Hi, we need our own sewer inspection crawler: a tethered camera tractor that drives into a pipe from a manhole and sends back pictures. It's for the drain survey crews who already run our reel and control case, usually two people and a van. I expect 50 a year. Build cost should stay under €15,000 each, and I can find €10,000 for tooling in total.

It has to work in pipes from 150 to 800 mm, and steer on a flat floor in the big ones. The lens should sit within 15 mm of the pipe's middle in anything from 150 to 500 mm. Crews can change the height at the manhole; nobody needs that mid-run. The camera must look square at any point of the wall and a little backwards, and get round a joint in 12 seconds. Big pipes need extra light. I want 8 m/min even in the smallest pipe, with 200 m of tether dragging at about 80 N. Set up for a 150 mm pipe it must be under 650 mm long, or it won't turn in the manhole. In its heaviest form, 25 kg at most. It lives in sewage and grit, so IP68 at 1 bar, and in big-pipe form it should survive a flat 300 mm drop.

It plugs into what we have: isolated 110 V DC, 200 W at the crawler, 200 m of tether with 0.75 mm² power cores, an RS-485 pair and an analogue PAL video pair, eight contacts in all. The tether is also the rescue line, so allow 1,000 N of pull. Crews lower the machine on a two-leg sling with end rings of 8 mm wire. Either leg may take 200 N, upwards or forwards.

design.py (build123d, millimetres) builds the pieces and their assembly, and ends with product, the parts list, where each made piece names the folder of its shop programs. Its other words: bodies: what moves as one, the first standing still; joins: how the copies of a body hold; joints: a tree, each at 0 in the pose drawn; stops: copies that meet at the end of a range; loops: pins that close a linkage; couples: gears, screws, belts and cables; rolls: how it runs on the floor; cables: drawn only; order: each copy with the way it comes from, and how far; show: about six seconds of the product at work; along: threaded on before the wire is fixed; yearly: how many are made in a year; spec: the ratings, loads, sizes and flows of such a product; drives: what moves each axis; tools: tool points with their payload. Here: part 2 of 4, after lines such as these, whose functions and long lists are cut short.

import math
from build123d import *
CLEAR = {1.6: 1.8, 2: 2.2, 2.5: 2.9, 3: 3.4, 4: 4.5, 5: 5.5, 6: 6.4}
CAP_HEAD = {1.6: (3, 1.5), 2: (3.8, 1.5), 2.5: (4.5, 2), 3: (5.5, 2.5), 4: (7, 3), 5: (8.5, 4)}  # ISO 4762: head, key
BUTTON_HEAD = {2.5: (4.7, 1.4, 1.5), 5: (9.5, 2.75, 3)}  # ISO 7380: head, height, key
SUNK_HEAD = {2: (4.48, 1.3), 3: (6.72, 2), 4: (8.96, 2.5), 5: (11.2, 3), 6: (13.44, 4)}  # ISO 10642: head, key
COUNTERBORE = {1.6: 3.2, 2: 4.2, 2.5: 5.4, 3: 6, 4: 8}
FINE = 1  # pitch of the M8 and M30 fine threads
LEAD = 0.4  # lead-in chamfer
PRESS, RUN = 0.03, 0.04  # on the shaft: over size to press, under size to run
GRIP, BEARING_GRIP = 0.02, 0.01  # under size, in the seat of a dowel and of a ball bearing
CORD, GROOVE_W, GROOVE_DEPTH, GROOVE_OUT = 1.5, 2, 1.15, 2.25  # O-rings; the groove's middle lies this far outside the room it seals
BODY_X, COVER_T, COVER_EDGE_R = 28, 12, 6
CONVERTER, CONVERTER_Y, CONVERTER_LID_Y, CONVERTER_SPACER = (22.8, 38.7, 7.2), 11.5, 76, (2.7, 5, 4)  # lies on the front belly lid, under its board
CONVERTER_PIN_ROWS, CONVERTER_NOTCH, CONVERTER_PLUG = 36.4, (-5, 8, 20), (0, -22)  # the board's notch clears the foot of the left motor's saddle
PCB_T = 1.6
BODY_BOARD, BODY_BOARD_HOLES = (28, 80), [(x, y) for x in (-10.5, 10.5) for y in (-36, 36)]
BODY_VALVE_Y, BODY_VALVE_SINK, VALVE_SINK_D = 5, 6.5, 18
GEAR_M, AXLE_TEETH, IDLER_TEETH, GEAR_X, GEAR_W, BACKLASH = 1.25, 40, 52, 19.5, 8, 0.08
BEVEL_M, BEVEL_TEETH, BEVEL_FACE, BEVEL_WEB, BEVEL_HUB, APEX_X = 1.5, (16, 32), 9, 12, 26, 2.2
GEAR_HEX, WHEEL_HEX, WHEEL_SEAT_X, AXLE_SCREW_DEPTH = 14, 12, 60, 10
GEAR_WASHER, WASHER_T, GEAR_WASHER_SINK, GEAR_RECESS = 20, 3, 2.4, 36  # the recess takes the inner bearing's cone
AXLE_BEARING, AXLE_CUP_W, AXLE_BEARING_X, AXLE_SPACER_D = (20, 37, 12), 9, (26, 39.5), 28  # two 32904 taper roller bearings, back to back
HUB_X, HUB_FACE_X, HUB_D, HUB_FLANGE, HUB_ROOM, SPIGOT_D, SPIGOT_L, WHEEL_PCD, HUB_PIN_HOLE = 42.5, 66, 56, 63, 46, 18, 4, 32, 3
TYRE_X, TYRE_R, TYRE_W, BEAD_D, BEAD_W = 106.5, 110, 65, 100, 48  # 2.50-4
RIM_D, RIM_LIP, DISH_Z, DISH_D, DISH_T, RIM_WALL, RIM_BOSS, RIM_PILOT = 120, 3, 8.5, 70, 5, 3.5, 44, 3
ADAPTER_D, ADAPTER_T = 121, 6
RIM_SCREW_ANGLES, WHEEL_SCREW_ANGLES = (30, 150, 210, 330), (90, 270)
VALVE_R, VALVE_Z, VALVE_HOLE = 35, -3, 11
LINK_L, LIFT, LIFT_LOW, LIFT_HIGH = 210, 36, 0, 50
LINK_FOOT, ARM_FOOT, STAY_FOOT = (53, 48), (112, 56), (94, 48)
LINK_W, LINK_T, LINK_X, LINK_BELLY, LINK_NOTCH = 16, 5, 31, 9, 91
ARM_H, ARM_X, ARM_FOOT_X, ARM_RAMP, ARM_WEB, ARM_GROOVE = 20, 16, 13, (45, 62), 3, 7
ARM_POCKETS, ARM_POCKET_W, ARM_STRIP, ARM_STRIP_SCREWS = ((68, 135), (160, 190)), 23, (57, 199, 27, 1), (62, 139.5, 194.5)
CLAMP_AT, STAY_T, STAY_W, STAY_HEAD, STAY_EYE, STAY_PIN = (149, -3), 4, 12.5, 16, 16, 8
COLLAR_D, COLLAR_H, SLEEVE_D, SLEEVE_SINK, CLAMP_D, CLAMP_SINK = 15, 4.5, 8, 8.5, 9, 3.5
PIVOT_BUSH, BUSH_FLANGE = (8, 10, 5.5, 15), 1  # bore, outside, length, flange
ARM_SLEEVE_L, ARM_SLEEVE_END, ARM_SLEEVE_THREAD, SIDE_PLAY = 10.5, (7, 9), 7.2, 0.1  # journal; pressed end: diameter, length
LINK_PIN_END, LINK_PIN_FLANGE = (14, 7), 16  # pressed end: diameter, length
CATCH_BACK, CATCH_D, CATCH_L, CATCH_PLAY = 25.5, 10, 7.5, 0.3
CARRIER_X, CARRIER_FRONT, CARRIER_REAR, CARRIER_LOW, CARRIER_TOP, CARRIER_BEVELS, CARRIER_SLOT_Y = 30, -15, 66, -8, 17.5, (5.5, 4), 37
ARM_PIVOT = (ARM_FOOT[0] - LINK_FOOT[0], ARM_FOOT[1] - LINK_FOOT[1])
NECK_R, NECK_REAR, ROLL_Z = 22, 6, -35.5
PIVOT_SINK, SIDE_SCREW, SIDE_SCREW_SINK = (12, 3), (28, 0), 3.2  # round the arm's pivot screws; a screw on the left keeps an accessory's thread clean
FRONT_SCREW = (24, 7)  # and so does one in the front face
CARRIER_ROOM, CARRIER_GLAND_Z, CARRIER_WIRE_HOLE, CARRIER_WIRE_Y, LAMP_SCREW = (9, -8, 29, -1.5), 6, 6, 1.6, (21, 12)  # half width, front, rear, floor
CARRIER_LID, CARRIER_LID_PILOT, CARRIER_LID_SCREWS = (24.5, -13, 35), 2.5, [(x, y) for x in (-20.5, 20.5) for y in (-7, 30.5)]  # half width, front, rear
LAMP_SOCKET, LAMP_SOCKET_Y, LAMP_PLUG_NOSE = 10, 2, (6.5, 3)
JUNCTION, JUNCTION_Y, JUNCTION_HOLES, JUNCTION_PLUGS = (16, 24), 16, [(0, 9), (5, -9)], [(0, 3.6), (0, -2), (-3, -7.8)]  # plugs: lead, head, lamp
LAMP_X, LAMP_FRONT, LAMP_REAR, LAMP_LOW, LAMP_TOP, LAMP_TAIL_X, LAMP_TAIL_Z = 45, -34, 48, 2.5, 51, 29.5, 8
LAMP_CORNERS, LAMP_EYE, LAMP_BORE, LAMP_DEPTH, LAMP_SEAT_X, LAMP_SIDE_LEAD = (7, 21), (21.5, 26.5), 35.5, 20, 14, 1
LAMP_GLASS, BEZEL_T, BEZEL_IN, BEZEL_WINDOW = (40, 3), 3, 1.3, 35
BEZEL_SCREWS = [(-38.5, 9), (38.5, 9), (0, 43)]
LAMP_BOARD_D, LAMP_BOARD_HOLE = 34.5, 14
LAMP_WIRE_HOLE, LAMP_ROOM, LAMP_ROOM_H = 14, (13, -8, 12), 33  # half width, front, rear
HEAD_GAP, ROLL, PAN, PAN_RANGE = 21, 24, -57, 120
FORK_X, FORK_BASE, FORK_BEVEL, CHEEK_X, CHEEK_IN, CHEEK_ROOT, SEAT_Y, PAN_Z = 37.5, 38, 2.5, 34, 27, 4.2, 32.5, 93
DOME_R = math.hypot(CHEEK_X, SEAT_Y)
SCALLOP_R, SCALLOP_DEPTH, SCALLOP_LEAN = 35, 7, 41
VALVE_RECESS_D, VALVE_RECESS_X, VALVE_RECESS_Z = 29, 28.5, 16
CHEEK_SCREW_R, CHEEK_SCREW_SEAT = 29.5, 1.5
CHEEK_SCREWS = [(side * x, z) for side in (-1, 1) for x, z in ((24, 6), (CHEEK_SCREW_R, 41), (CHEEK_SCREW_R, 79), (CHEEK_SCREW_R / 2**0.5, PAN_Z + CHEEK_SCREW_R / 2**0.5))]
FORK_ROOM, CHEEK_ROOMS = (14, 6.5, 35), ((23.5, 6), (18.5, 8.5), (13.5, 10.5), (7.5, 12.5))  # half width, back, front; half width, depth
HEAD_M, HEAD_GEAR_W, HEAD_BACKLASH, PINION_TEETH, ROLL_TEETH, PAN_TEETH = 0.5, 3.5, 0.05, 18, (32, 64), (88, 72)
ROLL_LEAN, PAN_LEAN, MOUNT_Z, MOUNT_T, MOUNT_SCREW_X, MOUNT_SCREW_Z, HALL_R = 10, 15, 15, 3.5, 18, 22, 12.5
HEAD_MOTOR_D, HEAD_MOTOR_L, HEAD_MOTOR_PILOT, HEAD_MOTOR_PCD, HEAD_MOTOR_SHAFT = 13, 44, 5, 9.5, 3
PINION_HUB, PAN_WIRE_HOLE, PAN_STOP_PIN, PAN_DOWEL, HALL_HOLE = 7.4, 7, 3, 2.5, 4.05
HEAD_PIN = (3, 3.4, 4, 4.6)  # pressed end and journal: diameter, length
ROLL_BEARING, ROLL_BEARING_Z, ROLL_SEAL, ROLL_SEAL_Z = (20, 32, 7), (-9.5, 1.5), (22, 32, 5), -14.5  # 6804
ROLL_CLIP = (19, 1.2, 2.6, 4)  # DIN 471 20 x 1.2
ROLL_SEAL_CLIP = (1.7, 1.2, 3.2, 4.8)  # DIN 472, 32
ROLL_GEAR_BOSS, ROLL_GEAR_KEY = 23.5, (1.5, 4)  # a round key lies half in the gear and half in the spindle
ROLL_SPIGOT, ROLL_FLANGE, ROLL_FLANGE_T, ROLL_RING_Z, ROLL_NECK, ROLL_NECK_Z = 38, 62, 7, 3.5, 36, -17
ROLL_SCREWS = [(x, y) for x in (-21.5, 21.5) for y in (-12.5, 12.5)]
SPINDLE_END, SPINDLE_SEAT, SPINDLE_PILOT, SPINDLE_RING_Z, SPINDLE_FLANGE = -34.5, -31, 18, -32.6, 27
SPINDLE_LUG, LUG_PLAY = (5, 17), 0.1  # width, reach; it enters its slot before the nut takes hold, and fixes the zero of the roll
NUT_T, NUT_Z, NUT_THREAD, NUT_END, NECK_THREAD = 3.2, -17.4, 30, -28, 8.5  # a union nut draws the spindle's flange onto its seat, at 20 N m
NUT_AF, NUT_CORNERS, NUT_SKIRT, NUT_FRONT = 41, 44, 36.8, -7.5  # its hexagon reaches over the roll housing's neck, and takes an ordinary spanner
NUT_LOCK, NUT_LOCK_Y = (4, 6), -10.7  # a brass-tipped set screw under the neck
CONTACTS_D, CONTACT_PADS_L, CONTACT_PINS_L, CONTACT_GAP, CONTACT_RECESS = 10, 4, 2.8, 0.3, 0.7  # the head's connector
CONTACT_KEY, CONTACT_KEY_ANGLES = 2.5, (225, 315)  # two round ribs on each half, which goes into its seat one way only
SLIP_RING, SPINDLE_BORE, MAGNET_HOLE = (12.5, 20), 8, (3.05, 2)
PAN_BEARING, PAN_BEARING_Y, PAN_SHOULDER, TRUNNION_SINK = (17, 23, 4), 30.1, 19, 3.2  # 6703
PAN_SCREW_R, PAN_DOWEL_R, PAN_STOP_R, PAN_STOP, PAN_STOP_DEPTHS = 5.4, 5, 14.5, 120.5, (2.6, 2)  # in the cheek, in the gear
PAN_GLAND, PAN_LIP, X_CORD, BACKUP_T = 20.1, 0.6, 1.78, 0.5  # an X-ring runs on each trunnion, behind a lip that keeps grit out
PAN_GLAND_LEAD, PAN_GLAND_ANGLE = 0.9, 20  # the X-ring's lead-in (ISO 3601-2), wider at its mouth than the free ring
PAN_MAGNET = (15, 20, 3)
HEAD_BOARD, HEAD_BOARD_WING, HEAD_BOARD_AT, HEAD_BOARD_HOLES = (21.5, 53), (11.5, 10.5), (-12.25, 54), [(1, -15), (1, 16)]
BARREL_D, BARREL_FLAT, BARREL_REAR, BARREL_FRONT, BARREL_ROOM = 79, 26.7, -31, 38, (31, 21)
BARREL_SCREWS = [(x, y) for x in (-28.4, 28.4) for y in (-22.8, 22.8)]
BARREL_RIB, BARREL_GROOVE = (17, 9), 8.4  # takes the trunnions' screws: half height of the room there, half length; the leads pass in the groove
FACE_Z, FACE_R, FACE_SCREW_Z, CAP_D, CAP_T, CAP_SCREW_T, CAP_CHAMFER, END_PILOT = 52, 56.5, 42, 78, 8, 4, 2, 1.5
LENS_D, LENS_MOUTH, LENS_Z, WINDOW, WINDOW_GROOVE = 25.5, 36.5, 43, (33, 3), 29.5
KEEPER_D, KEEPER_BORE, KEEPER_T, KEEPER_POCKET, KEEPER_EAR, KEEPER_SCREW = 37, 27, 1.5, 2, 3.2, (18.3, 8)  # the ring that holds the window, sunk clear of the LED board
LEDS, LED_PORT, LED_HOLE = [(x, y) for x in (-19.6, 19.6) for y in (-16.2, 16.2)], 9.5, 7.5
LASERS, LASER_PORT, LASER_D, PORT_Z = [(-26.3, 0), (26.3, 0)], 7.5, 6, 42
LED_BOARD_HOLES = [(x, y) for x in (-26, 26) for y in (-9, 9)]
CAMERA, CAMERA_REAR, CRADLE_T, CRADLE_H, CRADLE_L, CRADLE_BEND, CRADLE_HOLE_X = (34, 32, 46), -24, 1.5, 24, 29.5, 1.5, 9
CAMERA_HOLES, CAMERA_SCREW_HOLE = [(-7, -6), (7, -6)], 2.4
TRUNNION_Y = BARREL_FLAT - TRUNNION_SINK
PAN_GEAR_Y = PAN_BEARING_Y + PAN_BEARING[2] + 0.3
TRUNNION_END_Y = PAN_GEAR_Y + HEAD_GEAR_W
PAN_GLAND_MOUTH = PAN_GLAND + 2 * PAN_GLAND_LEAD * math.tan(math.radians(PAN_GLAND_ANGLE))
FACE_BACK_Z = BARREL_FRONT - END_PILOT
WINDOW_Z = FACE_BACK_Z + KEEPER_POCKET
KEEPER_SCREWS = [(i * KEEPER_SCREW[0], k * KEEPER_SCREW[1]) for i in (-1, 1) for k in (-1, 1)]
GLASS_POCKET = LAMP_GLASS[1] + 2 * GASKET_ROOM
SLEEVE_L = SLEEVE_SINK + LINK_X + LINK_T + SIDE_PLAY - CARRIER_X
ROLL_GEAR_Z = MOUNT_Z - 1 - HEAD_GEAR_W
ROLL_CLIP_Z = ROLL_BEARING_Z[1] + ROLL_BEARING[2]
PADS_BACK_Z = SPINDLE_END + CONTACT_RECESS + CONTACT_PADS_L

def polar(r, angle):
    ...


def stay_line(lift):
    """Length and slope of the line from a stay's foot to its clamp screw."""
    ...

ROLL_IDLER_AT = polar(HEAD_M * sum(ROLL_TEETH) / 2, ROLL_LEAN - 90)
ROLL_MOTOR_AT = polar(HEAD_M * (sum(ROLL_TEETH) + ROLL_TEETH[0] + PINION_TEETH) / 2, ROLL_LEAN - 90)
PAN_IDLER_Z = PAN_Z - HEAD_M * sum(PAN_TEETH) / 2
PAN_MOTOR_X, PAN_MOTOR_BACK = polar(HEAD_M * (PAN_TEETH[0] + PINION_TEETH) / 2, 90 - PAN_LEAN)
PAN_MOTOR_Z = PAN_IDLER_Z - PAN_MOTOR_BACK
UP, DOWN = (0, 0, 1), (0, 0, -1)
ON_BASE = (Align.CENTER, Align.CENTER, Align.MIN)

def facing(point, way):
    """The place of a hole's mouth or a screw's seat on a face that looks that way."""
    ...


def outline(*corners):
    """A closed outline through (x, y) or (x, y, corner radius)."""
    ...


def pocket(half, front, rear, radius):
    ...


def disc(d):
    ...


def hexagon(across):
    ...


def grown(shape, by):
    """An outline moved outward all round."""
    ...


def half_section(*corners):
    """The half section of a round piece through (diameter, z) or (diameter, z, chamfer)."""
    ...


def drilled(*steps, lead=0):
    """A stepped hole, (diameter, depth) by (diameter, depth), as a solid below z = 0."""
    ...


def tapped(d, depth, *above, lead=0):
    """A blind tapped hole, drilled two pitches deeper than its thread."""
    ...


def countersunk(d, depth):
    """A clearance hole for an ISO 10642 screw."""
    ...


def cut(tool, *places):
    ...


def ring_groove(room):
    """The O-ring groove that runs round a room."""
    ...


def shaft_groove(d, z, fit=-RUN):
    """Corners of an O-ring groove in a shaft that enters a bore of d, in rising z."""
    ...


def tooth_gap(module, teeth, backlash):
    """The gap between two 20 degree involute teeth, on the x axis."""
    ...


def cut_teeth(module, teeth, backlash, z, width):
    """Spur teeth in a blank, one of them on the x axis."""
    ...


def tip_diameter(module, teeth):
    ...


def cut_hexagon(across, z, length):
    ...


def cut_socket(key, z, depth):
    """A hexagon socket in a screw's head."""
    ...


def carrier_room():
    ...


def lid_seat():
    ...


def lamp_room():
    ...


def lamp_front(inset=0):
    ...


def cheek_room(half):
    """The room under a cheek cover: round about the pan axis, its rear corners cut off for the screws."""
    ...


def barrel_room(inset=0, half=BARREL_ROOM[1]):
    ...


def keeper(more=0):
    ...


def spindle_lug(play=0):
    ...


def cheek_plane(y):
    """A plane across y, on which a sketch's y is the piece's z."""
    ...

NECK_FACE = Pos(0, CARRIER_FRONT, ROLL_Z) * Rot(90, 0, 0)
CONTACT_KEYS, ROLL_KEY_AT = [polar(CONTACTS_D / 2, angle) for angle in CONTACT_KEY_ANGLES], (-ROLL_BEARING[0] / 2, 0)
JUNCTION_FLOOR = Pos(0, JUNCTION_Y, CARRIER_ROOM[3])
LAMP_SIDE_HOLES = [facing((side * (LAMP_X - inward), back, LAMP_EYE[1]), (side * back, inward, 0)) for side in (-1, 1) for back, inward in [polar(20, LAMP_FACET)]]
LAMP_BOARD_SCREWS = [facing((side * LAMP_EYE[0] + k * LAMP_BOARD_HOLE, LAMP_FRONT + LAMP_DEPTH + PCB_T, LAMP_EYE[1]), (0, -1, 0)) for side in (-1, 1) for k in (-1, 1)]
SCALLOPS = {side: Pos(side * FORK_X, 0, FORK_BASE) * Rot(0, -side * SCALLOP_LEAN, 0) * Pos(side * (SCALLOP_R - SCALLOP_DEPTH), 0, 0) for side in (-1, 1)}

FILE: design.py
def make_rim():
    """Drawn from the tyre's middle plane."""
    bead, face, back, boss = BEAD_W / 2, BEAD_W / 2 + RIM_LIP, DISH_Z - DISH_T, HUB_FACE_X + ADAPTER_T - TYRE_X
    inner, end = BEAD_D - 2 * RIM_WALL, -BEAD_W / 2 - RIM_PILOT
    with BuildPart() as rim:
        revolve(half_section((0, DISH_Z), (DISH_D, DISH_Z), (89, face - 6), (94, face - 5), (94, face - 2.5), (99, face), (RIM_D, face, 1), (RIM_D, bead, LEAD), (BEAD_D, bead), (BEAD_D, end, 1),
                             (inner, end), (inner, back), (RIM_BOSS, back), (RIM_BOSS, boss, LEAD), (SPIGOT_D, boss), (SPIGOT_D, back), (0, back)), Axis.Z)
        cut(drilled((CLEAR[5], DISH_Z - boss)), *[(*polar(WHEEL_PCD / 2, angle), DISH_Z) for angle in WHEEL_SCREW_ANGLES])
        cut(tapped(5, 12), *[facing((*polar(WHEEL_PCD / 2, angle), boss), DOWN) for angle in RIM_SCREW_ANGLES])
        cut(drilled((VALVE_HOLE, face - back)), (VALVE_R, 0, face))
        with Locations((BEAD_D / 2 - RIM_WALL, 0, end)):
            Box(10, 10, VALVE_Z + 4 - end, align=ON_BASE, mode=Mode.SUBTRACT)  # the valve slides in here
    return rim.part


def make_wheel_adapter():
    depth = TYRE_X - BEAD_W / 2 - HUB_FACE_X
    with BuildPart() as adapter:
        revolve(half_section((SPIGOT_D, 0, LEAD), (ADAPTER_D, 0, 0.6), (ADAPTER_D, depth, 1), (BEAD_D + 0.1, depth, LEAD), (BEAD_D + 0.1, ADAPTER_T), (SPIGOT_D, ADAPTER_T)), Axis.Z)
        cut(drilled((CLEAR[5], ADAPTER_T)), *[facing(polar(WHEEL_PCD / 2, angle), DOWN) for angle in WHEEL_SCREW_ANGLES])
        cut(countersunk(5, ADAPTER_T), *[facing(polar(WHEEL_PCD / 2, angle), DOWN) for angle in RIM_SCREW_ANGLES])
    return adapter.part


# ---------------------------------------------------------------- Lift; each lever lies along x from its foot


def make_arm():
    half = [(-ARM_H, ARM_FOOT_X), (ARM_RAMP[0], ARM_FOOT_X), (ARM_RAMP[1], ARM_X), (LINK_L + ARM_H, ARM_X)]
    under = Plane.XZ.offset(ARM_H / 2)
    with BuildPart() as arm:
        with BuildSketch():
            with Locations((LINK_L / 2, 0)):
                SlotCenterToCenter(LINK_L, ARM_H)
        extrude(amount=ARM_X, both=True)
        extrude(Plane.XZ * outline(*half, *[(s, -x) for s, x in reversed(half)]), ARM_H, both=True, mode=Mode.INTERSECT)
        with BuildSketch(under):  # the head's lead lies in this groove
            with Locations((LINK_L / 2, 0)):
                Rectangle(LINK_L + 2 * ARM_H, ARM_GROOVE)
            for start, end in ARM_POCKETS:
                with Locations(((start + end) / 2, 0)):
                    RectangleRounded(end - start, ARM_POCKET_W, 4.5)
        extrude(amount=ARM_WEB - ARM_H, mode=Mode.SUBTRACT)
        for side in (-1, 1):
            cut(drilled((ARM_SLEEVE_END[0], ARM_X), lead=0.2), facing((0, 0, side * ARM_FOOT_X), (0, 0, side)), facing((LINK_L, 0, side * ARM_X), (0, 0, side)))
            cut(drilled((CLAMP_D, CLAMP_SINK + 0.5), (6, ARM_X), lead=LEAD), facing((*CLAMP_AT, side * ARM_X), (0, 0, side)))
            cut(tapped(2.5, 6), *[facing((s, -ARM_H / 2, side * 9.5), (0, -1, 0)) for s in ARM_STRIP_SCREWS])
    return arm.part


def make_arm_strip():
    start, end, width, thick = ARM_STRIP
    with BuildPart() as strip:
        with BuildSketch():
            with Locations(((start + end) / 2, 0)):
                RectangleRounded(end - start, width, 2)
            with Locations(*[(s, side * 9.5) for s in ARM_STRIP_SCREWS for side in (-1, 1)]):
                Circle(CLEAR[2.5] / 2, mode=Mode.SUBTRACT)
            with Locations((ARM_FOOT[0] - BODY_VALVE_Y, 0)):
                Circle(6.5, mode=Mode.SUBTRACT)  # for the fill valve's cap when the lift is folded
        extrude(amount=thick)
    return strip.part


def make_arm_sleeve():
    """Drawn from its shoulder on the arm's flank. A button screw shuts its thread, by which it is pulled."""
    (end, depth), journal = ARM_SLEEVE_END, SLEEVE_D - RUN
    with BuildPart() as sleeve:
        revolve(half_section((0, -depth), (end + PRESS, -depth, LEAD), (end + PRESS, 0), (journal, 0), (journal, ARM_SLEEVE_L, 0.3), (0, ARM_SLEEVE_L)), Axis.Z)
        cut(tapped(5, ARM_SLEEVE_THREAD), (0, 0, ARM_SLEEVE_L))
    return sleeve.part


def make_link():
    eye = LINK_W / 2
    with BuildPart() as link:
        with BuildSketch():
            add(outline((0, eye), (0, -eye), (LINK_L / 2, -LINK_BELLY, 300), (LINK_L, -eye), (LINK_L, eye)))
            with Locations((0, 0), (LINK_L, 0)):
                Circle(eye)
                Circle(PIVOT_BUSH[1] / 2, mode=Mode.SUBTRACT)
            with Locations((LINK_NOTCH, eye + 5)):
                Circle(10, mode=Mode.SUBTRACT)  # lets a key reach the clamp screw when the lift is folded
        extrude(amount=LINK_T / 2, both=True)
    return link.part


def make_stay():
    low, high = stay_line(LIFT_LOW)[0] - 1, stay_line(LIFT_HIGH)[0]
    with BuildPart() as stay:
        with BuildSketch():
            half = [(0, STAY_W / 2), (low - 16, STAY_W / 2, 10), (low - 8, STAY_HEAD / 2, 10), (high, STAY_HEAD / 2)]
            add(outline(*half, *[(c[0], -c[1], *c[2:]) for c in reversed(half)]))
            Circle(STAY_EYE / 2)
            Circle((STAY_PIN + 0.05) / 2, mode=Mode.SUBTRACT)
            with Locations((high, 0)):
                Circle(STAY_HEAD / 2)
            with Locations(((low + high) / 2, 0)):
                SlotOverall(high - low + CLAMP_D, CLAMP_D + 0.3, mode=Mode.SUBTRACT)  # its far end stops the lift
        extrude(amount=STAY_T / 2, both=True)
    return stay.part


def collar(screw, d, length):
    head, bore = SUNK_HEAD[screw][0], CLEAR[screw]
    with BuildPart() as piece:
        revolve(half_section((bore, -length), (d - RUN, -length, 0.3), (d - RUN, 0), (COLLAR_D, 0), (COLLAR_D, COLLAR_H, 0.5), (head, COLLAR_H), (bore, COLLAR_H - (head - bore) / 2)), Axis.Z)
    return piece.part


def make_collar():
    return collar(5, SLEEVE_D, SLEEVE_L)


def make_clamp_collar():
    return collar(6, CLAMP_D, STAY_T + CLAMP_SINK)


def make_link_pin():
    (seat, depth), flange, end = LINK_PIN_END, LINK_X - BUSH_FLANGE - BODY_X, LINK_X + LINK_T + 0.2 - BODY_X
    with BuildPart() as pin:
        revolve(half_section((0, -depth), (seat + PRESS, -depth, LEAD), (seat + PRESS, 0), (LINK_PIN_FLANGE, 0), (LINK_PIN_FLANGE, flange), (SLEEVE_D - RUN, flange), (SLEEVE_D - RUN, end, LEAD), (0, end)), Axis.Z)
    return pin.part


def make_carrier():
    x, (bevel, rear_bevel), cheek = CARRIER_X, CARRIER_BEVELS, ARM_X + BUSH_FLANGE + SIDE_PLAY
    rear, floor = CARRIER_ROOM[2:]
    seat, pilot = -HEAD_GAP - SPINDLE_SEAT, SPINDLE_SEAT - SPINDLE_END + CONTACT_GAP
    face, top = Plane.XZ.offset(-CARRIER_FRONT), Plane.XY.offset(CARRIER_TOP)
    with BuildPart() as carrier:
        extrude(face * outline((-x, CARRIER_LOW), (x, CARRIER_LOW), (x, CARRIER_TOP - bevel), (x - bevel, CARRIER_TOP), (bevel - x, CARRIER_TOP), (-x, CARRIER_TOP - bevel)), CARRIER_REAR - CARRIER_FRONT, dir=(0, 1, 0))
        extrude(Plane.YZ * outline((CARRIER_REAR, CARRIER_TOP), (CARRIER_REAR - rear_bevel, CARRIER_TOP), (CARRIER_REAR, CARRIER_TOP - rear_bevel)), x, both=True, mode=Mode.SUBTRACT)
        with BuildSketch(face):
            with Locations((0, ROLL_Z)):
                Circle(NECK_R)
                Rectangle(2 * NECK_R, CARRIER_LOW - ROLL_Z, align=(Align.CENTER, Align.MIN))
        extrude(amount=CARRIER_FRONT - NECK_REAR)
        with BuildSketch(Plane.XY.offset(CARRIER_LOW)):
            with Locations((0, CATCH_BACK)):
                Circle(CATCH_D / 2)
        extrude(amount=-CATCH_L)
        chamfer(carrier.edges().filter_by_position(Axis.Y, NECK_REAR + 1, CARRIER_REAR).sort_by(Axis.Z)[0], 2 * LEAD)
        extrude(top * outline((-cheek, CARRIER_SLOT_Y, 4.5), (cheek, CARRIER_SLOT_Y, 4.5), (cheek, 80), (-cheek, 80)), 30, dir=DOWN, mode=Mode.SUBTRACT)
        extrude(top * carrier_room(), CARRIER_TOP - floor, dir=DOWN, mode=Mode.SUBTRACT)
        extrude(top * ring_groove(lid_seat()), GROOVE_DEPTH, dir=DOWN, mode=Mode.SUBTRACT)
        cut(tapped(3, 6.3), *[(*at, CARRIER_TOP) for at in CARRIER_LID_SCREWS])
        # the head's socket: M30 x 1 for the nut, the slot for the spindle's lug, the seat, the O-ring's bore and the connector
        cut(drilled((NUT_THREAD, NECK_THREAD), (NUT_THREAD - FINE, seat)), NECK_FACE)
        extrude(NECK_FACE * spindle_lug(LUG_PLAY), seat, dir=(0, 1, 0), mode=Mode.SUBTRACT)
        cut(drilled((SPINDLE_PILOT, pilot), (CONTACTS_D + 0.05, pilot + CONTACT_PINS_L), (SPINDLE_BORE, pilot + CONTACT_PINS_L + 3), lead=0.6), NECK_FACE * Pos(0, 0, -seat))
        cut(drilled((CONTACT_KEY + 0.05, pilot + CONTACT_PINS_L)), *[NECK_FACE * Pos(*at, -seat) for at in CONTACT_KEYS])
        cut(drilled((NUT_LOCK[0], NECK_R)), facing((0, NUT_LOCK_Y, ROLL_Z - NECK_R), DOWN))
        cut(drilled((CARRIER_WIRE_HOLE, floor - ROLL_Z)), (0, CARRIER_WIRE_Y, floor))
        cut(tapped(2, 3.2), *[JUNCTION_FLOOR * Pos(*at) for at in JUNCTION_HOLES])
        cut(drilled((8, CARRIER_SLOT_Y - rear + 2)), facing((0, CARRIER_SLOT_Y, CARRIER_GLAND_Z), (0, 1, 0)))
        cut(tapped(3, SIDE_SCREW_SINK + 6.8, (COUNTERBORE[3], SIDE_SCREW_SINK)), facing((x, *SIDE_SCREW), (1, 0, 0)), facing((FRONT_SCREW[0], CARRIER_FRONT, FRONT_SCREW[1]), (0, -1, 0)))
        for side in (-1, 1):
            cut(tapped(5, 15.7, (SLEEVE_D, SLEEVE_SINK), lead=LEAD), facing((side * x, 0, 0), (side, 0, 0)))
            cut(drilled(PIVOT_SINK, (PIVOT_BUSH[1], x)), facing((side * x, *ARM_PIVOT), (side, 0, 0)))
            cut(drilled((COUNTERBORE[4], 4.5), (CLEAR[4], 30)), facing((side * LAMP_SCREW[0], LAMP_SCREW[1], CARRIER_LOW), DOWN))
    return carrier.part


def make_carrier_lid():
    """Stays on, with the lamp's sealed socket flush in it, when the lamp comes off for small pipes."""
    with BuildPart() as lid:
        extrude(pocket(*CARRIER_LID, 4), LAMP_LOW, dir=UP)
        chamfer(lid.faces().sort_by(Axis.Z)[-1].edges(), 0.6)
        extrude(grown(carrier_room(), -0.1), CARRIER_LID_PILOT, dir=DOWN)
        cut(drilled((LAMP_SOCKET + 0.05, LAMP_LOW + CARRIER_LID_PILOT)), (0, LAMP_SOCKET_Y, LAMP_LOW))
        cut(countersunk(3, LAMP_LOW), *[(*at, LAMP_LOW) for at in CARRIER_LID_SCREWS])
        cut(drilled((CLEAR[4], LAMP_LOW)), *[(side * LAMP_SCREW[0], LAMP_SCREW[1], LAMP_LOW) for side in (-1, 1)])
    return lid.part


def make_lamp_housing():
    """Drawn from the top of the carrier."""
    ahead, slope, under = (0, -1, 0), LAMP_TOP - LAMP_TAIL_Z, Plane.XY.offset(LAMP_LOW)
    with BuildPart() as lamp:
        extrude(Plane.XZ.offset(-LAMP_FRONT) * lamp_front(), LAMP_REAR - LAMP_FRONT, dir=(0, 1, 0))
        chamfer(lamp.faces().sort_by(Axis.Y)[0].edges(), 1)
        extrude(Plane.YZ * outline((LAMP_REAR, LAMP_TAIL_Z), (LAMP_REAR, LAMP_TOP), (LAMP_REAR - slope, LAMP_TOP)), LAMP_X, both=True, mode=Mode.SUBTRACT)
        extrude(under * ring_groove(lamp_room()), GROOVE_DEPTH, dir=UP, mode=Mode.SUBTRACT)
        extrude(lamp_room(), LAMP_ROOM_H, dir=UP, mode=Mode.SUBTRACT)
        cut(tapped(5, 9), *[facing((x, LAMP_FRONT, z), ahead) for x, z in BEZEL_SCREWS])
        for side in (-1, 1):
            x, z = side * LAMP_EYE[0], LAMP_EYE[1]
            extrude(outline((side * LAMP_X, 0), (side * LAMP_X, LAMP_REAR), (side * LAMP_TAIL_X, LAMP_REAR)), LAMP_TOP, dir=UP, mode=Mode.SUBTRACT)
            cut(drilled((LAMP_GLASS[0] + 0.2, GLASS_POCKET), (LAMP_BORE, LAMP_DEPTH + PCB_T)), facing((x, LAMP_FRONT, z), ahead))
            cut(drilled((LAMP_WIRE_HOLE, 16)), facing((x - side * 4.5, LAMP_FRONT + LAMP_DEPTH + PCB_T, z), ahead))
            cut(tapped(4, 8), facing((side * LAMP_SCREW[0], LAMP_SCREW[1], LAMP_LOW), DOWN))
        cut(tapped(2, 4), *LAMP_BOARD_SCREWS)
        cut(tapped(5, 6, lead=LAMP_SIDE_LEAD), *LAMP_SIDE_HOLES)  # for a sonde's bracket
    return lamp.part


def make_lamp_bezel():
    with BuildPart() as bezel:
        extrude(lamp_front(BEZEL_IN), BEZEL_T, dir=UP)
        cut(drilled((BEZEL_WINDOW, BEZEL_T), lead=0.6), *[(side * LAMP_EYE[0], LAMP_EYE[1], BEZEL_T) for side in (-1, 1)])
        cut(drilled((CLEAR[5], BEZEL_T)), *[(*at, BEZEL_T) for at in BEZEL_SCREWS])
    return bezel.part


# ---------------------------------------------------------------- Head


def make_spindle():
    """In one piece with the flange that the union nut clamps. It enters the roll housing from behind, with the nut on it."""
    d, track, top, shoulder = ROLL_BEARING[0], ROLL_SEAL[0], ROLL_GEAR_Z + HEAD_GEAR_W, ROLL_BEARING_Z[0]
    groove, slot = ROLL_CLIP[0], ROLL_CLIP_Z + ROLL_CLIP[1] + 0.1
    with BuildPart() as spindle:
        revolve(half_section((CONTACTS_D + 0.05, SPINDLE_END), (SPINDLE_PILOT - RUN, SPINDLE_END, 0.3), *shaft_groove(SPINDLE_PILOT, SPINDLE_RING_Z), (SPINDLE_PILOT - RUN, SPINDLE_SEAT),
                             (track, SPINDLE_SEAT), (track, shoulder, 0.3), (d, shoulder), (d, ROLL_CLIP_Z), (groove, ROLL_CLIP_Z), (groove, slot), (d, slot), (d, top, LEAD),
                             (SLIP_RING[0] + 0.1, top, LEAD), (SLIP_RING[0] + 0.1, top - SLIP_RING[1]), (SPINDLE_BORE, top - SLIP_RING[1]), (SPINDLE_BORE, PADS_BACK_Z), (CONTACTS_D + 0.05, PADS_BACK_Z)), Axis.Z)
        with BuildSketch(Plane.XY.offset(SPINDLE_SEAT)) as flange:
            Circle(SPINDLE_FLANGE / 2)
            add(spindle_lug())
            fillet(flange.vertices().filter_by(lambda v: v.Y > 0 and abs(math.hypot(v.X, v.Y) - SPINDLE_FLANGE / 2) < 0.01), 1.1)
            Circle(SPINDLE_PILOT / 2, mode=Mode.SUBTRACT)
        extrude(amount=NUT_END - SPINDLE_SEAT)
        cut(drilled((CONTACT_KEY + 0.05, PADS_BACK_Z - SPINDLE_END)), *[facing((*at, SPINDLE_END), DOWN) for at in CONTACT_KEYS])
        cut(drilled((ROLL_GEAR_KEY[0] + 0.05, top - ROLL_CLIP_Z - ROLL_CLIP[1])), (*ROLL_KEY_AT, top))
    return spindle.part


def make_roll_gear():
    """Pressed onto the spindle as far as the circlip."""
    bore, tip, low, top = ROLL_BEARING[0] - PRESS, tip_diameter(HEAD_M, ROLL_TEETH[1]), ROLL_CLIP_Z + ROLL_CLIP[1], ROLL_GEAR_Z + HEAD_GEAR_W
    with BuildPart() as gear:
        revolve(half_section((bore, low), (ROLL_GEAR_BOSS, low), (ROLL_GEAR_BOSS, ROLL_GEAR_Z), (tip, ROLL_GEAR_Z), (tip, top), (bore, top)), Axis.Z)
        cut_teeth(HEAD_M, ROLL_TEETH[1], HEAD_BACKLASH, ROLL_GEAR_Z, HEAD_GEAR_W)
        cut(drilled(MAGNET_HOLE), (HALL_R, 0, top))
        cut(drilled((ROLL_GEAR_KEY[0] + 0.05, top - low)), (*ROLL_KEY_AT, top))
    return gear.part


def make_neck_nut():
    bore, under, root = ROLL_SEAL[0] + RUN, NUT_Z - NUT_T, NUT_THREAD - 1.5 * FINE
    with BuildPart() as nut:
        revolve(half_section((bore, NUT_END, LEAD), (NUT_THREAD, NUT_END, 0.5), (NUT_THREAD, under - 1.5 * FINE), (root, under - 1.5 * FINE), (root, under), (NUT_CORNERS, under, 1),
                             (NUT_CORNERS, NUT_FRONT, 1), (NUT_SKIRT, NUT_FRONT, 0.3), (NUT_SKIRT, NUT_Z), (bore, NUT_Z)), Axis.Z)
        extrude(Plane.XY.offset(under) * (disc(2 * NUT_AF) - hexagon(NUT_AF)), NUT_FRONT - under, mode=Mode.SUBTRACT)
    return nut.part

def make_roll_housing():
    bore, web, width, (near, far) = ROLL_BEARING[1] - BEARING_GRIP, ROLL_BEARING[1] - 3, ROLL_BEARING[2], ROLL_BEARING_Z
    groove, slot = ROLL_SEAL[1] + ROLL_SEAL_CLIP[0], ROLL_SEAL_Z - ROLL_SEAL_CLIP[1] - 0.1  # the seal lies between its circlip and the rear bearing's outer ring
    with BuildPart() as housing:
        revolve(half_section((bore, ROLL_SEAL_Z), (groove, ROLL_SEAL_Z), (groove, slot), (bore, slot), (bore, ROLL_NECK_Z, 0.3),
                             (ROLL_NECK, ROLL_NECK_Z, 0.3), (ROLL_NECK, -ROLL_FLANGE_T), (ROLL_FLANGE, -ROLL_FLANGE_T, 2), (ROLL_FLANGE, 0), (ROLL_SPIGOT - RUN, 0),
                             *shaft_groove(ROLL_SPIGOT, ROLL_RING_Z), (ROLL_SPIGOT - RUN, far + width, LEAD), (bore, far + width, LEAD), (bore, far), (web, far), (web, near + width), (bore, near + width)), Axis.Z)
        cut(drilled((COUNTERBORE[3], 3.2), (CLEAR[3], ROLL_FLANGE_T)), *[facing((*at, -ROLL_FLANGE_T), DOWN) for at in ROLL_SCREWS])
    return housing.part


def make_fork():
    half, back, front = FORK_ROOM
    with BuildPart() as gland_lead:
        revolve(half_section((0, 0), (PAN_GLAND_MOUTH, 0), (PAN_GLAND, -PAN_GLAND_LEAD), (0, -PAN_GLAND_LEAD)), Axis.Z)
    with BuildPart() as fork:
        with BuildSketch():
            Circle(DOME_R)
            Rectangle(2 * FORK_X, 2 * SEAT_Y, mode=Mode.INTERSECT)
        extrude(amount=FORK_BASE)
        for side in (-1, 1):
            corner = outline((side * FORK_X, FORK_BASE - FORK_BEVEL), (side * FORK_X, FORK_BASE), (side * (FORK_X - FORK_BEVEL), FORK_BASE))
            extrude(Plane.XZ * corner, SEAT_Y, both=True, mode=Mode.SUBTRACT)
            with Locations(SCALLOPS[side]):
                Cylinder(SCALLOP_R, 40, mode=Mode.SUBTRACT)  # keeps the corner out of the camera's view when it looks back
        for side in (-1, 1):
            seat, inward = cheek_plane(side * SEAT_Y), (0, -side, 0)
            root = outline((side * CHEEK_IN, FORK_BASE + CHEEK_ROOT), (side * CHEEK_IN, FORK_BASE), (side * (CHEEK_IN - CHEEK_ROOT), FORK_BASE))
            extrude(Plane.YZ * (root - Pos(side * (CHEEK_IN - CHEEK_ROOT), FORK_BASE + CHEEK_ROOT) * disc(2 * CHEEK_ROOT)), CHEEK_X, both=True)
            with BuildSketch(seat):
                add(outline((-CHEEK_X, FORK_BASE), (CHEEK_X, FORK_BASE), (CHEEK_X, PAN_Z), (-CHEEK_X, PAN_Z)))
                with Locations((0, PAN_Z)):
                    Circle(CHEEK_X)
            extrude(amount=SEAT_Y - CHEEK_IN, dir=inward)
            extrude(seat * ring_groove(cheek_room(CHEEK_ROOMS[0][0])), GROOVE_DEPTH, dir=inward, mode=Mode.SUBTRACT)
            cut(drilled((PAN_BEARING[1] + RUN, SEAT_Y - PAN_BEARING_Y), (PAN_GLAND, SEAT_Y - CHEEK_IN - PAN_LIP), (PAN_BEARING[0] + 0.3, SEAT_Y - CHEEK_IN), lead=0.3),
                facing((0, side * SEAT_Y, PAN_Z), (0, side, 0)))
            cut(gland_lead.part, facing((0, side * PAN_BEARING_Y, PAN_Z), (0, side, 0)))
            cut(tapped(2.5, 6), *[facing((x, side * SEAT_Y, z), (0, side, 0)) for x, z in CHEEK_SCREWS if z < FORK_BASE])
            cut(drilled((2.5, SEAT_Y - CHEEK_IN + 2)), *[facing((x, side * SEAT_Y, z), (0, side, 0)) for x, z in CHEEK_SCREWS if z > FORK_BASE])
        extrude(Plane.XZ * outline((-half, back, 4.2), (half, back, 4.2), (half, front, 4.2), (-half, front, 4.2)), SEAT_Y, both=True, mode=Mode.SUBTRACT)
        cut(drilled((ROLL_SPIGOT, 18), lead=0.6), facing((0, 0, 0), DOWN))
        cut(tapped(3, 7), *[facing(at, DOWN) for at in ROLL_SCREWS])
        cut(drilled((VALVE_RECESS_D, FORK_X - VALVE_RECESS_X), (8, FORK_X - VALVE_RECESS_X + 6), (7, FORK_X - half + 2)), facing((-FORK_X, 0, VALVE_RECESS_Z), (-1, 0, 0)))
        # upper cheek: the pan drive
        with BuildSketch(cheek_plane(SEAT_Y)):
            with Locations((0, PAN_MOTOR_Z)):
                RectangleRounded(44.2, 13.2, 3.2)
        extrude(amount=MOUNT_T, mode=Mode.SUBTRACT)
        cut(tapped(2, 5.5), *[facing((side * MOUNT_SCREW_X, SEAT_Y - MOUNT_T, PAN_MOTOR_Z), (0, 1, 0)) for side in (-1, 1)])
        cut(drilled((HEAD_PIN[0], 3.5), (HEAD_PIN[0] - 0.2, 4.1)), facing((0, SEAT_Y, PAN_IDLER_Z), (0, 1, 0)))
        cut(drilled((PAN_STOP_PIN - GRIP, PAN_STOP_DEPTHS[0]), (PAN_STOP_PIN - 0.2, PAN_STOP_DEPTHS[0] + 0.6)), facing((0, SEAT_Y, PAN_Z + PAN_STOP_R), (0, 1, 0)))
        # lower cheek: the roll drive and the board
        with BuildSketch(cheek_plane(-SEAT_Y)):
            with Locations((ROLL_MOTOR_AT[0], MOUNT_Z + HEAD_MOTOR_L - 9)):
                RectangleRounded(HEAD_MOTOR_D + 1, HEAD_MOTOR_L - 2, 3.2)
        extrude(amount=-MOUNT_T, mode=Mode.SUBTRACT)
        cut(tapped(2, 5.5), *[facing((side * MOUNT_SCREW_X, -SEAT_Y, MOUNT_SCREW_Z), (0, -1, 0)) for side in (-1, 1)])
        cut(tapped(2, 3.2), *[facing((HEAD_BOARD_AT[0] + x, -SEAT_Y, HEAD_BOARD_AT[1] + z), (0, -1, 0)) for x, z in HEAD_BOARD_HOLES])
    return fork.part


def make_cheek_cover():
    """Drawn from the fork's seat: a slice of a cylinder about the roll axis that ends in a ball about the pan axis."""
    with BuildPart() as cover:
        with BuildSketch() as section:
            with Locations((0, -SEAT_Y)):
                Circle(DOME_R)
            split(bisect_by=Plane.XZ, keep=Keep.BOTTOM)
        extrude(amount=PAN_Z)
        revolve(Pos(0, 0, PAN_Z) * section.face().split(Plane.YZ), Axis((0, 0, PAN_Z), (0, -1, 0)), 180)
        for half, depth in CHEEK_ROOMS:
            extrude(Plane.XZ * cheek_room(half), depth, dir=(0, 1, 0), mode=Mode.SUBTRACT)
        cut(drilled((COUNTERBORE[2.5], 15 - CHEEK_SCREW_SEAT), (CLEAR[2.5], 15)), *[facing((x, 15, z), (0, 1, 0)) for x, z in CHEEK_SCREWS])
    return cover.part


def head_motor_seat(x, y, z, way):
    """The pilot and the two screws of a head motor, from the face that the gears run on."""
    cut(drilled((HEAD_MOTOR_PILOT + 0.05, MOUNT_T)), facing((x, y, z), way))
    cut(drilled((COUNTERBORE[1.6], 1.7), (CLEAR[1.6], MOUNT_T)), *[facing((x + k * HEAD_MOTOR_PCD / 2, y, z), way) for k in (-1, 1)])


def make_roll_mount():
    foot, reach = -SEAT_Y - 5.5, MOUNT_SCREW_X + 3.3
    with BuildPart() as mount:
        with BuildSketch():
            add(outline((-5, 2.5), (5, 2.5), (11, -SEAT_Y, 2.2), (reach, -SEAT_Y), (reach, foot), (15, foot, 2.2), (12, -42), (0, -42), (-3, foot, 2.2), (-reach, foot), (-reach, -SEAT_Y), (-5, -SEAT_Y, 2.2)))
            with Locations((0, 2)):
                SlotOverall(11, 4.2, rotation=90, mode=Mode.SUBTRACT)  # drives the slip ring's rotor by its flats
        extrude(amount=MOUNT_T)
        with Locations(*[(side * MOUNT_SCREW_X, foot, 0) for side in (-1, 1)]):
            Box(6.6, -SEAT_Y - foot, 11, align=(Align.CENTER, Align.MIN, Align.MIN))
        head_motor_seat(*ROLL_MOTOR_AT, 0, DOWN)
        cut(drilled((HEAD_PIN[0], MOUNT_T)), facing(ROLL_IDLER_AT, DOWN))
        cut(drilled((HALL_HOLE, MOUNT_T)), facing((0, -HALL_R), DOWN))
        cut(drilled((COUNTERBORE[2], 2.2), (CLEAR[2], 6)), *[facing((side * MOUNT_SCREW_X, foot, MOUNT_SCREW_Z - MOUNT_Z), (0, -1, 0)) for side in (-1, 1)])
    return mount.part


def make_pan_mount():
    with BuildPart() as mount:
        with BuildSketch():
            RectangleRounded(44, 13, 3.2)
        extrude(amount=-MOUNT_T)
        head_motor_seat(PAN_MOTOR_X, 0, 0, UP)
        cut(drilled((CLEAR[2], MOUNT_T)), *[(side * MOUNT_SCREW_X, 0) for side in (-1, 1)])
    return mount.part


def make_head_pinion():
    tip, top = tip_diameter(HEAD_M, PINION_TEETH), 2 * HEAD_GEAR_W
    with BuildPart() as pinion:
        revolve(half_section((HEAD_MOTOR_SHAFT + 0.02, 0), (tip, 0), (tip, HEAD_GEAR_W), (PINION_HUB, HEAD_GEAR_W), (PINION_HUB, top, 0.3), (HEAD_MOTOR_SHAFT + 0.02, top)), Axis.Z)
        cut_teeth(HEAD_M, PINION_TEETH, HEAD_BACKLASH, 0, HEAD_GEAR_W)
        cut(drilled((2, 3)), facing((4, 0, 1.5 * HEAD_GEAR_W), (1, 0, 0)))
    return pinion.part


def head_idler(teeth):
    tip = tip_diameter(HEAD_M, teeth)
    with BuildPart() as gear:
        revolve(half_section((HEAD_PIN[2], -0.9), (7, -0.9), (7, 0), (tip, 0), (tip, HEAD_GEAR_W), (HEAD_PIN[2], HEAD_GEAR_W)), Axis.Z)
        cut_teeth(HEAD_M, teeth, HEAD_BACKLASH, 0, HEAD_GEAR_W)
    return gear.part


def make_roll_idler():
    return head_idler(ROLL_TEETH[0])


def make_pan_idler():
    return head_idler(PAN_TEETH[0])


def make_head_idler_pin():
    end, depth, journal, length = HEAD_PIN
    with BuildPart() as pin:
        revolve(half_section((0, -depth), (end + PRESS, -depth, 0.3), (end + PRESS, 0), (journal - RUN, 0), (journal - RUN, length), (6, length), (6, length + 0.8), (0, length + 0.8)), Axis.Z)
    return pin.part


def pan_trunnion(bore, *head):
    """A trunnion of the camera barrel, drawn from the floor of its pocket, where an O-ring lies round its end."""
    d, shoulder, top = PAN_BEARING[0], PAN_BEARING_Y + PAN_BEARING[2] - TRUNNION_Y, TRUNNION_END_Y - TRUNNION_Y
    end, eased = d - 2 * GROOVE_DEPTH, (0.3,) * bool(bore)
    with BuildPart() as trunnion:
        revolve(half_section((bore, 0), (end, 0, 0.3), (end, GROOVE_W), (d, GROOVE_W, 0.3), (d, shoulder), (PAN_SHOULDER, shoulder), *head, (bore, top, *eased)), Axis.Z)
        cut(drilled((CLEAR[2], top)), *[(k * PAN_SCREW_R, 0, top) for k in (-1, 1)])
    return trunnion.part


def make_pan_gear():
    tip, low = tip_diameter(HEAD_M, PAN_TEETH[1]), PAN_GEAR_Y - TRUNNION_Y
    with BuildPart() as gear:
        add(pan_trunnion(0, (PAN_SHOULDER, low), (tip, low), (tip, low + HEAD_GEAR_W)))
        cut_teeth(HEAD_M, PAN_TEETH[1], HEAD_BACKLASH, low, HEAD_GEAR_W)
        with BuildSketch(Plane.XY.offset(low)):
            SlotArc(Edge.make_circle(PAN_STOP_R, start_angle=-90 - PAN_STOP, end_angle=-90 + PAN_STOP), PAN_STOP_PIN + 0.4)  # for the stop pin
        extrude(amount=PAN_STOP_DEPTHS[1], mode=Mode.SUBTRACT)
        cut(drilled((PAN_DOWEL - GRIP, 4), (PAN_DOWEL - 0.2, 4.6)), *[facing((0, k * PAN_DOWEL_R, 0), DOWN) for k in (-1, 1)])
    return gear.part


def make_wire_trunnion():
    top, seat = TRUNNION_END_Y - TRUNNION_Y, PAN_MAGNET[0] - RUN
    return pan_trunnion(PAN_WIRE_HOLE, (PAN_SHOULDER, top - PAN_MAGNET[2]), (seat, top - PAN_MAGNET[2]), (seat, top))


def cut_flats():
    Box(2 * BARREL_D, 2 * BARREL_FLAT, 4 * BARREL_D, mode=Mode.INTERSECT)


def make_barrel():
    wall = BARREL_FLAT - BARREL_RIB[0]
    with BuildPart() as barrel:
        with Locations((0, 0, BARREL_REAR)):
            Cylinder(BARREL_D / 2, BARREL_FRONT - BARREL_REAR, align=ON_BASE)
        cut_flats()
        extrude(barrel_room(), BARREL_D, both=True, mode=Mode.SUBTRACT)
        extrude(barrel_room() - barrel_room(half=BARREL_RIB[0]), BARREL_RIB[1], both=True)
        extrude(Pos(0, BARREL_GROOVE / 2 - BARREL_ROOM[1]) * disc(BARREL_GROOVE), BARREL_RIB[1], both=True, mode=Mode.SUBTRACT)
        for side, z in ((-1, BARREL_REAR), (1, BARREL_FRONT)):
            extrude(Plane.XY.offset(z) * ring_groove(barrel_room()), GROOVE_DEPTH, dir=(0, 0, -side), mode=Mode.SUBTRACT)
            cut(tapped(2.5, 7), *[facing((*at, z), (0, 0, side)) for at in BARREL_SCREWS])
            cut(drilled((PAN_BEARING[0] + RUN, TRUNNION_SINK), lead=0.3), facing((0, side * BARREL_FLAT, 0), (0, side, 0)))
            cut(drilled((2, wall)), *[facing((k * PAN_SCREW_R, side * BARREL_FLAT, 0), (0, side, 0)) for k in (-1, 1)])
        cut(drilled((PAN_DOWEL + 0.05, wall)), *[facing((0, BARREL_FLAT, k * PAN_DOWEL_R), (0, 1, 0)) for k in (-1, 1)])
        cut(drilled((PAN_WIRE_HOLE, wall)), facing((0, -BARREL_FLAT, 0), (0, -1, 0)))
    return barrel.part


def make_faceplate():
    back, seat, bore = FACE_BACK_Z, WINDOW_Z + WINDOW[1], WINDOW[0] + 0.2
    with BuildPart() as plate:
        revolve(half_section((bore, BARREL_FRONT), (BARREL_D, BARREL_FRONT), (BARREL_D, FACE_Z), (LENS_MOUTH, FACE_Z), (LENS_D, LENS_Z), (LENS_D, seat), (bore, seat)), Axis.Z)
        Sphere(FACE_R, mode=Mode.INTERSECT)
        cut_flats()
        extrude(Plane.XY.offset(back) * barrel_room(0.1), END_PILOT, dir=UP)
        extrude(Plane.XY.offset(back) * keeper(0.1), KEEPER_POCKET, dir=UP, mode=Mode.SUBTRACT)
        with BuildSketch(Plane.XY.offset(seat)):
            Circle((WINDOW_GROOVE + GROOVE_W) / 2)
            Circle((WINDOW_GROOVE - GROOVE_W) / 2, mode=Mode.SUBTRACT)
        extrude(amount=GROOVE_DEPTH, mode=Mode.SUBTRACT)
        cut(drilled((LED_PORT, FACE_Z - PORT_Z), (LED_HOLE, FACE_Z - back)), *[(*at, FACE_Z) for at in LEDS])
        cut(drilled((LASER_PORT, FACE_Z - PORT_Z), (LASER_D + 0.05, FACE_Z - back)), *[(*at, FACE_Z) for at in LASERS])
        cut(drilled((COUNTERBORE[2.5], FACE_Z - FACE_SCREW_Z), (CLEAR[2.5], FACE_Z - back)), *[(*at, FACE_Z) for at in BARREL_SCREWS])
        cut(tapped(2, 5), *[facing((*at, back), DOWN) for at in LED_BOARD_HOLES], *[facing((*at, WINDOW_Z), DOWN) for at in KEEPER_SCREWS])
    return plate.part


def make_window_keeper():
    """Holds the window on its O-ring against the water's pressure."""
    with BuildPart() as plate:
        extrude(keeper() - disc(KEEPER_BORE), KEEPER_T, dir=UP)
        cut(countersunk(2, KEEPER_T), *[facing(at, DOWN) for at in KEEPER_SCREWS])
    return plate.part


def make_barrel_cap():
    """Drawn from its seat on the barrel."""
    with BuildPart() as cap:
        revolve(half_section((0, -CAP_T), (CAP_D, -CAP_T, CAP_CHAMFER), (CAP_D, 0), (0, 0)), Axis.Z)
        cut_flats()
        extrude(barrel_room(0.1), END_PILOT, dir=UP)
        cut(drilled((COUNTERBORE[2.5], CAP_T - CAP_SCREW_T), (CLEAR[2.5], CAP_T)), *[facing((*at, -CAP_T), DOWN) for at in BARREL_SCREWS])
        cut(tapped(2.5, 5.3), *[(k * CRADLE_HOLE_X, 0, END_PILOT) for k in (-1, 1)])
    return cap.part


def make_camera_cradle():
    inner, outer = CAMERA[0] / 2, CAMERA[0] / 2 + CRADLE_T
    half = [(outer, 0, CRADLE_BEND + CRADLE_T), (outer, CRADLE_L), (inner, CRADLE_L), (inner, CRADLE_T, CRADLE_BEND)]
    with BuildPart() as cradle:
        extrude(Plane.XZ * outline(*half, *[(-c[0], *c[1:]) for c in reversed(half)]), CRADLE_H / 2, both=True)
        cut(drilled((CLEAR[2.5], CRADLE_T)), *[(k * CRADLE_HOLE_X, 0, CRADLE_T) for k in (-1, 1)])
        cut(drilled((CAMERA_SCREW_HOLE, 2 * outer)), *[facing((outer, y, z - BARREL_REAR - END_PILOT), (1, 0, 0)) for y, z in CAMERA_HOLES])
    return cradle.part


# ---------------------------------------------------------------- Circuit boards, bare


def plain_board(size, holes, screw):
    with BuildPart() as board:
        with BuildSketch():
            RectangleRounded(*size, 3)
            with Locations(*holes):
                Circle((screw + 0.2) / 2, mode=Mode.SUBTRACT)
        extrude(amount=PCB_T)
    return board.part


def make_control_board():
    return plain_board(BODY_BOARD, BODY_BOARD_HOLES, 2.5)


def make_power_board():
    return plain_board(BODY_BOARD, BODY_BOARD_HOLES, 2.5)


def make_converter_board():
    (x, y), (notch, start, end) = [size / 2 for size in BODY_BOARD], CONVERTER_NOTCH
    with BuildPart() as board:
        with BuildSketch():
            add(outline((-x, -y, 3), (x, -y, 3), (x, y, 3), (-x, y, 3), (-x, end, 1.5), (notch, end, 2), (notch, start, 2), (-x, start, 1.5)))
            with Locations(*BODY_BOARD_HOLES):
                Circle(CONVERTER_SPACER[0] / 2, mode=Mode.SUBTRACT)
        extrude(amount=PCB_T)
    return board.part


def make_head_board():
    (x, y), (wide, high) = [size / 2 for size in HEAD_BOARD], HEAD_BOARD_WING
    with BuildPart() as board:
        with BuildSketch():
            add(outline((-x, -y, 2), (x, -y, 2), (x, y - high, 1.5), (x + wide, y - high, 2), (x + wide, y, 2), (-x, y, 2)))
            with Locations(*HEAD_BOARD_HOLES):
                Circle(CLEAR[2] / 2, mode=Mode.SUBTRACT)
        extrude(amount=PCB_T)
    return board.part


def make_junction_board():
    return plain_board(JUNCTION, JUNCTION_HOLES, 2)


def make_led_board():
    with BuildPart() as board:
        with BuildSketch():
            add(barrel_room(0.5))
            Circle(14, mode=Mode.SUBTRACT)
            with Locations(*[(x * 1.15, y) for x, y in LASERS]):
                SlotOverall(15, LASER_D + 1, mode=Mode.SUBTRACT)
            with Locations(*LED_BOARD_HOLES):
                Circle(CLEAR[2] / 2, mode=Mode.SUBTRACT)
        extrude(amount=PCB_T)
    return board.part


def make_lamp_board():
    with BuildPart() as board:
        with BuildSketch():
            Circle(LAMP_BOARD_D / 2)
            Circle(1.5, mode=Mode.SUBTRACT)
            with Locations((-LAMP_BOARD_HOLE, 0), (LAMP_BOARD_HOLE, 0)):
                Circle(CLEAR[2] / 2, mode=Mode.SUBTRACT)
        extrude(amount=PCB_T)
    return board.part


# ---------------------------------------------------------------- Bought parts


def cap_screw(d, length):
    head, key = CAP_HEAD[d]
    with BuildPart() as screw:
        revolve(half_section((0, -length), (d, -length, 0.12 * d), (d, 0), (head, 0), (head, d, 0.1 * d), (0, d)), Axis.Z)
        cut_socket(key, d, 0.55 * d)
    return screw.part


def button_screw(d, length):
    head, height, key = BUTTON_HEAD[d]
    with BuildPart() as screw:
        with BuildSketch(Plane.XZ):
            with BuildLine():
                Polyline((0.24 * head, height), (0, height), (0, -length), (0.38 * d, -length), (d / 2, 0.12 * d - length), (d / 2, 0), (head / 2, 0), (head / 2, 0.15 * height))
                RadiusArc((0.24 * head, height), (head / 2, 0.15 * height), 0.55 * head)
            make_face()
        revolve(axis=Axis.Z)
        cut_socket(key, height, 0.6 * height)
    return screw.part


def sunk_screw(d, length):
    head, key = SUNK_HEAD[d]
    with BuildPart() as screw:
        revolve(half_section((0, -length), (d, -length, 0.1 * d), (d, (d - head) / 2), (head, 0), (0, 0)), Axis.Z)
        cut_socket(key, 0, 0.44 * d)
    return screw.part


def set_screw(d, length):
    with BuildPart() as screw:
        revolve(half_section((0, -length), (d, -length, 0.12 * d), (d, 0), (0, 0)), Axis.Z)
        cut_socket(d / 2 - 0.05, 0, 0.39 * d)
    return screw.part


def ring(bore, d, height, lead=0):
    """A washer, bush, pin or glass that stands on z = 0."""
    edge = (lead,) if lead else ()
    with BuildPart() as piece:
        revolve(half_section((bore, 0), (d, 0, *edge), (d, height, *edge), (bore, height)), Axis.Z)
    return piece.part


def flanged_bush(bore, d, length, flange):
    with BuildPart() as bush:
        revolve(half_section((bore, 0), (flange, 0), (flange, BUSH_FLANGE), (d + PRESS, BUSH_FLANGE), (d + PRESS, length, 0.3), (bore, length)), Axis.Z)
    return bush.part


def inner_ring(bore, d, width):
    return ring(bore, bore + 0.31 * (d - bore), width)


def outer_ring(bore, d, width):
    inside, shield = bore + 0.31 * (d - bore) + 0.2, d - 0.3 * (d - bore)
    with BuildPart() as piece:
        revolve(half_section((inside, 0.3), (shield, 0.3), (shield, 0), (d, 0, 0.3), (d, width, 0.3), (shield, width), (shield, width - 0.3), (inside, width - 0.3)), Axis.Z)
    return piece.part


def bearing_cone(bore, d, width):
    """The inner ring of a taper roller bearing with its rollers and cage, drawn from its back face."""
    with BuildPart() as cone:
        revolve(half_section((bore, 0), (bore + 8, 0), (bore + 8, 1), (d - 4, 1), (d - 2.6, width - AXLE_CUP_W), (d - 6.1, width - 0.7), (bore + 4.5, width - 0.7), (bore + 4.5, width), (bore, width)), Axis.Z)
    return cone.part


def bearing_cup(d, width):
    with BuildPart() as cup:
        revolve(half_section((d - 2.4, width - AXLE_CUP_W), (d, width - AXLE_CUP_W, 0.3), (d, width, 0.3), (d - 6.2, width)), Axis.Z)
    return cup.part


def lip_seal(bore, d, width):
    """A pressure seal with two PTFE lips back to back and grease between them: one holds the gas in, one the water out."""
    half = [(1, 0.05), (0.96, 0), (0.4, 0), (0.4, 0.25), (0.16, 0.25), (0.1, 0.06), (0, 0.08), (0, 0.22), (0.1, 0.38), (0.5, 0.38)]
    with BuildPart() as seal:
        revolve(half_section(*[(bore + a * (d - bore), b * width) for a, b in half + [(a, 1 - b) for a, b in reversed(half)]]), Axis.Z)
    return seal.part


def x_ring(mean):
    lobe = X_CORD / 4.4
    with BuildPart() as seal:
        with BuildSketch(Plane.XZ):
            with Locations((mean / 2, 0)):
                Rectangle(0.7 * X_CORD, 0.7 * X_CORD)
                with GridLocations(X_CORD - 2 * lobe, X_CORD - 2 * lobe, 2, 2):
                    Circle(lobe)
        revolve(axis=Axis.Z)
    return seal.part


def circlip(groove, thick, width, lug):
    with BuildPart() as clip:
        with BuildSketch():
            with Locations((0, 0.2 * width)):
                Circle(groove / 2 + 0.8 * width)
            with Locations((0, -0.3 * groove)):
                Rectangle(3 * lug, groove, align=(Align.CENTER, Align.MAX))
            Circle(groove / 2 + lug, mode=Mode.INTERSECT)
            Circle(groove / 2, mode=Mode.SUBTRACT)
            Rectangle(lug, 2 * groove, align=(Align.CENTER, Align.MAX), mode=Mode.SUBTRACT)
            with Locations(*[(k * lug, -math.sqrt((groove / 2 + lug / 2) ** 2 - lug**2)) for k in (-1, 1)]):
                Circle(lug / 4, mode=Mode.SUBTRACT)
        extrude(amount=thick)
    return clip.part


def bore_circlip(bore, over, thick, width, lug):
    r = (bore + over) / 2
    with BuildPart() as clip:
        with BuildSketch():
            Circle(r)
            with Locations((0, -0.2 * width)):
                Circle(r - 0.8 * width, mode=Mode.SUBTRACT)
            with Locations(*[(k * 1.1 * lug, -math.sqrt((r - lug / 2 - 0.1) ** 2 - (1.1 * lug) ** 2)) for k in (-1, 1)]):
                Circle(lug / 2)
                Circle(lug / 4, mode=Mode.SUBTRACT)
            Rectangle(1.3 * lug, 2 * r, align=(Align.CENTER, Align.MAX), mode=Mode.SUBTRACT)
        extrude(amount=thick)
    return clip.part


def o_ring(mean):
    with BuildPart() as seal:
        Torus(mean / 2, CORD / 2)
    return seal.part


def laid_o_ring(room):
    """An O-ring as it lies in the groove round a room."""
    path = grown(room, GROOVE_OUT).outer_wire()
    with BuildPart() as seal:
        with BuildSketch(Plane(origin=path @ 0, z_dir=path % 0)):
            Circle(CORD / 2)
        sweep(path=path)
    return seal.part


def bevel_gear(teeth, mate, phase, *back):
    """A straight bevel gear with its apex at the origin; back: its half section from the heel round to the toe."""
    cone = math.atan2(teeth, mate)
    reach = BEVEL_M * teeth / 2 / math.sin(cone)
    along, rise, toe = Vector(math.sin(cone), 0, math.cos(cone)), Vector(math.cos(cone), 0, -math.sin(cone)), 1 - BEVEL_FACE / reach
    rim = [(along * reach + rise * BEVEL_M * height) * scale for height, scale in ((-1.6, toe), (1, toe), (1, 1), (-2, 1))]
    virtual = teeth / math.cos(cone)
    heel = Plane(origin=along * reach - rise * BEVEL_M * virtual / 2, x_dir=rise, z_dir=along) * tooth_gap(BEVEL_M, virtual, 1.5 * BACKLASH).face()
    with BuildPart() as gap:
        loft([heel.transform_geometry(Matrix([[k, 0, 0, 0], [0, k, 0, 0], [0, 0, k, 0]])) for k in (toe - 0.05, 1.05)], ruled=True)
    with BuildPart() as gear:
        revolve(half_section(*[(2 * p.X, p.Z) for p in rim], *back), Axis.Z)
        cut(gap.part, *[Rot(0, 0, (k + phase) * 360 / teeth) for k in range(teeth)])
    return gear.part


def make_bevel_wheel():
    back, pilot, sink = GEAR_X - APEX_X, GEAR_HEX - 0.2, GEAR_WASHER + 1
    with BuildPart() as wheel:
        add(bevel_gear(*reversed(BEVEL_TEETH), 0.5, (BEVEL_HUB, 14.7), (BEVEL_HUB, back), (pilot, back, LEAD), (pilot, BEVEL_WEB), (sink, BEVEL_WEB), (sink, 9.4)))
        cut_hexagon(GEAR_HEX, BEVEL_WEB, back - BEVEL_WEB)
    return wheel.part
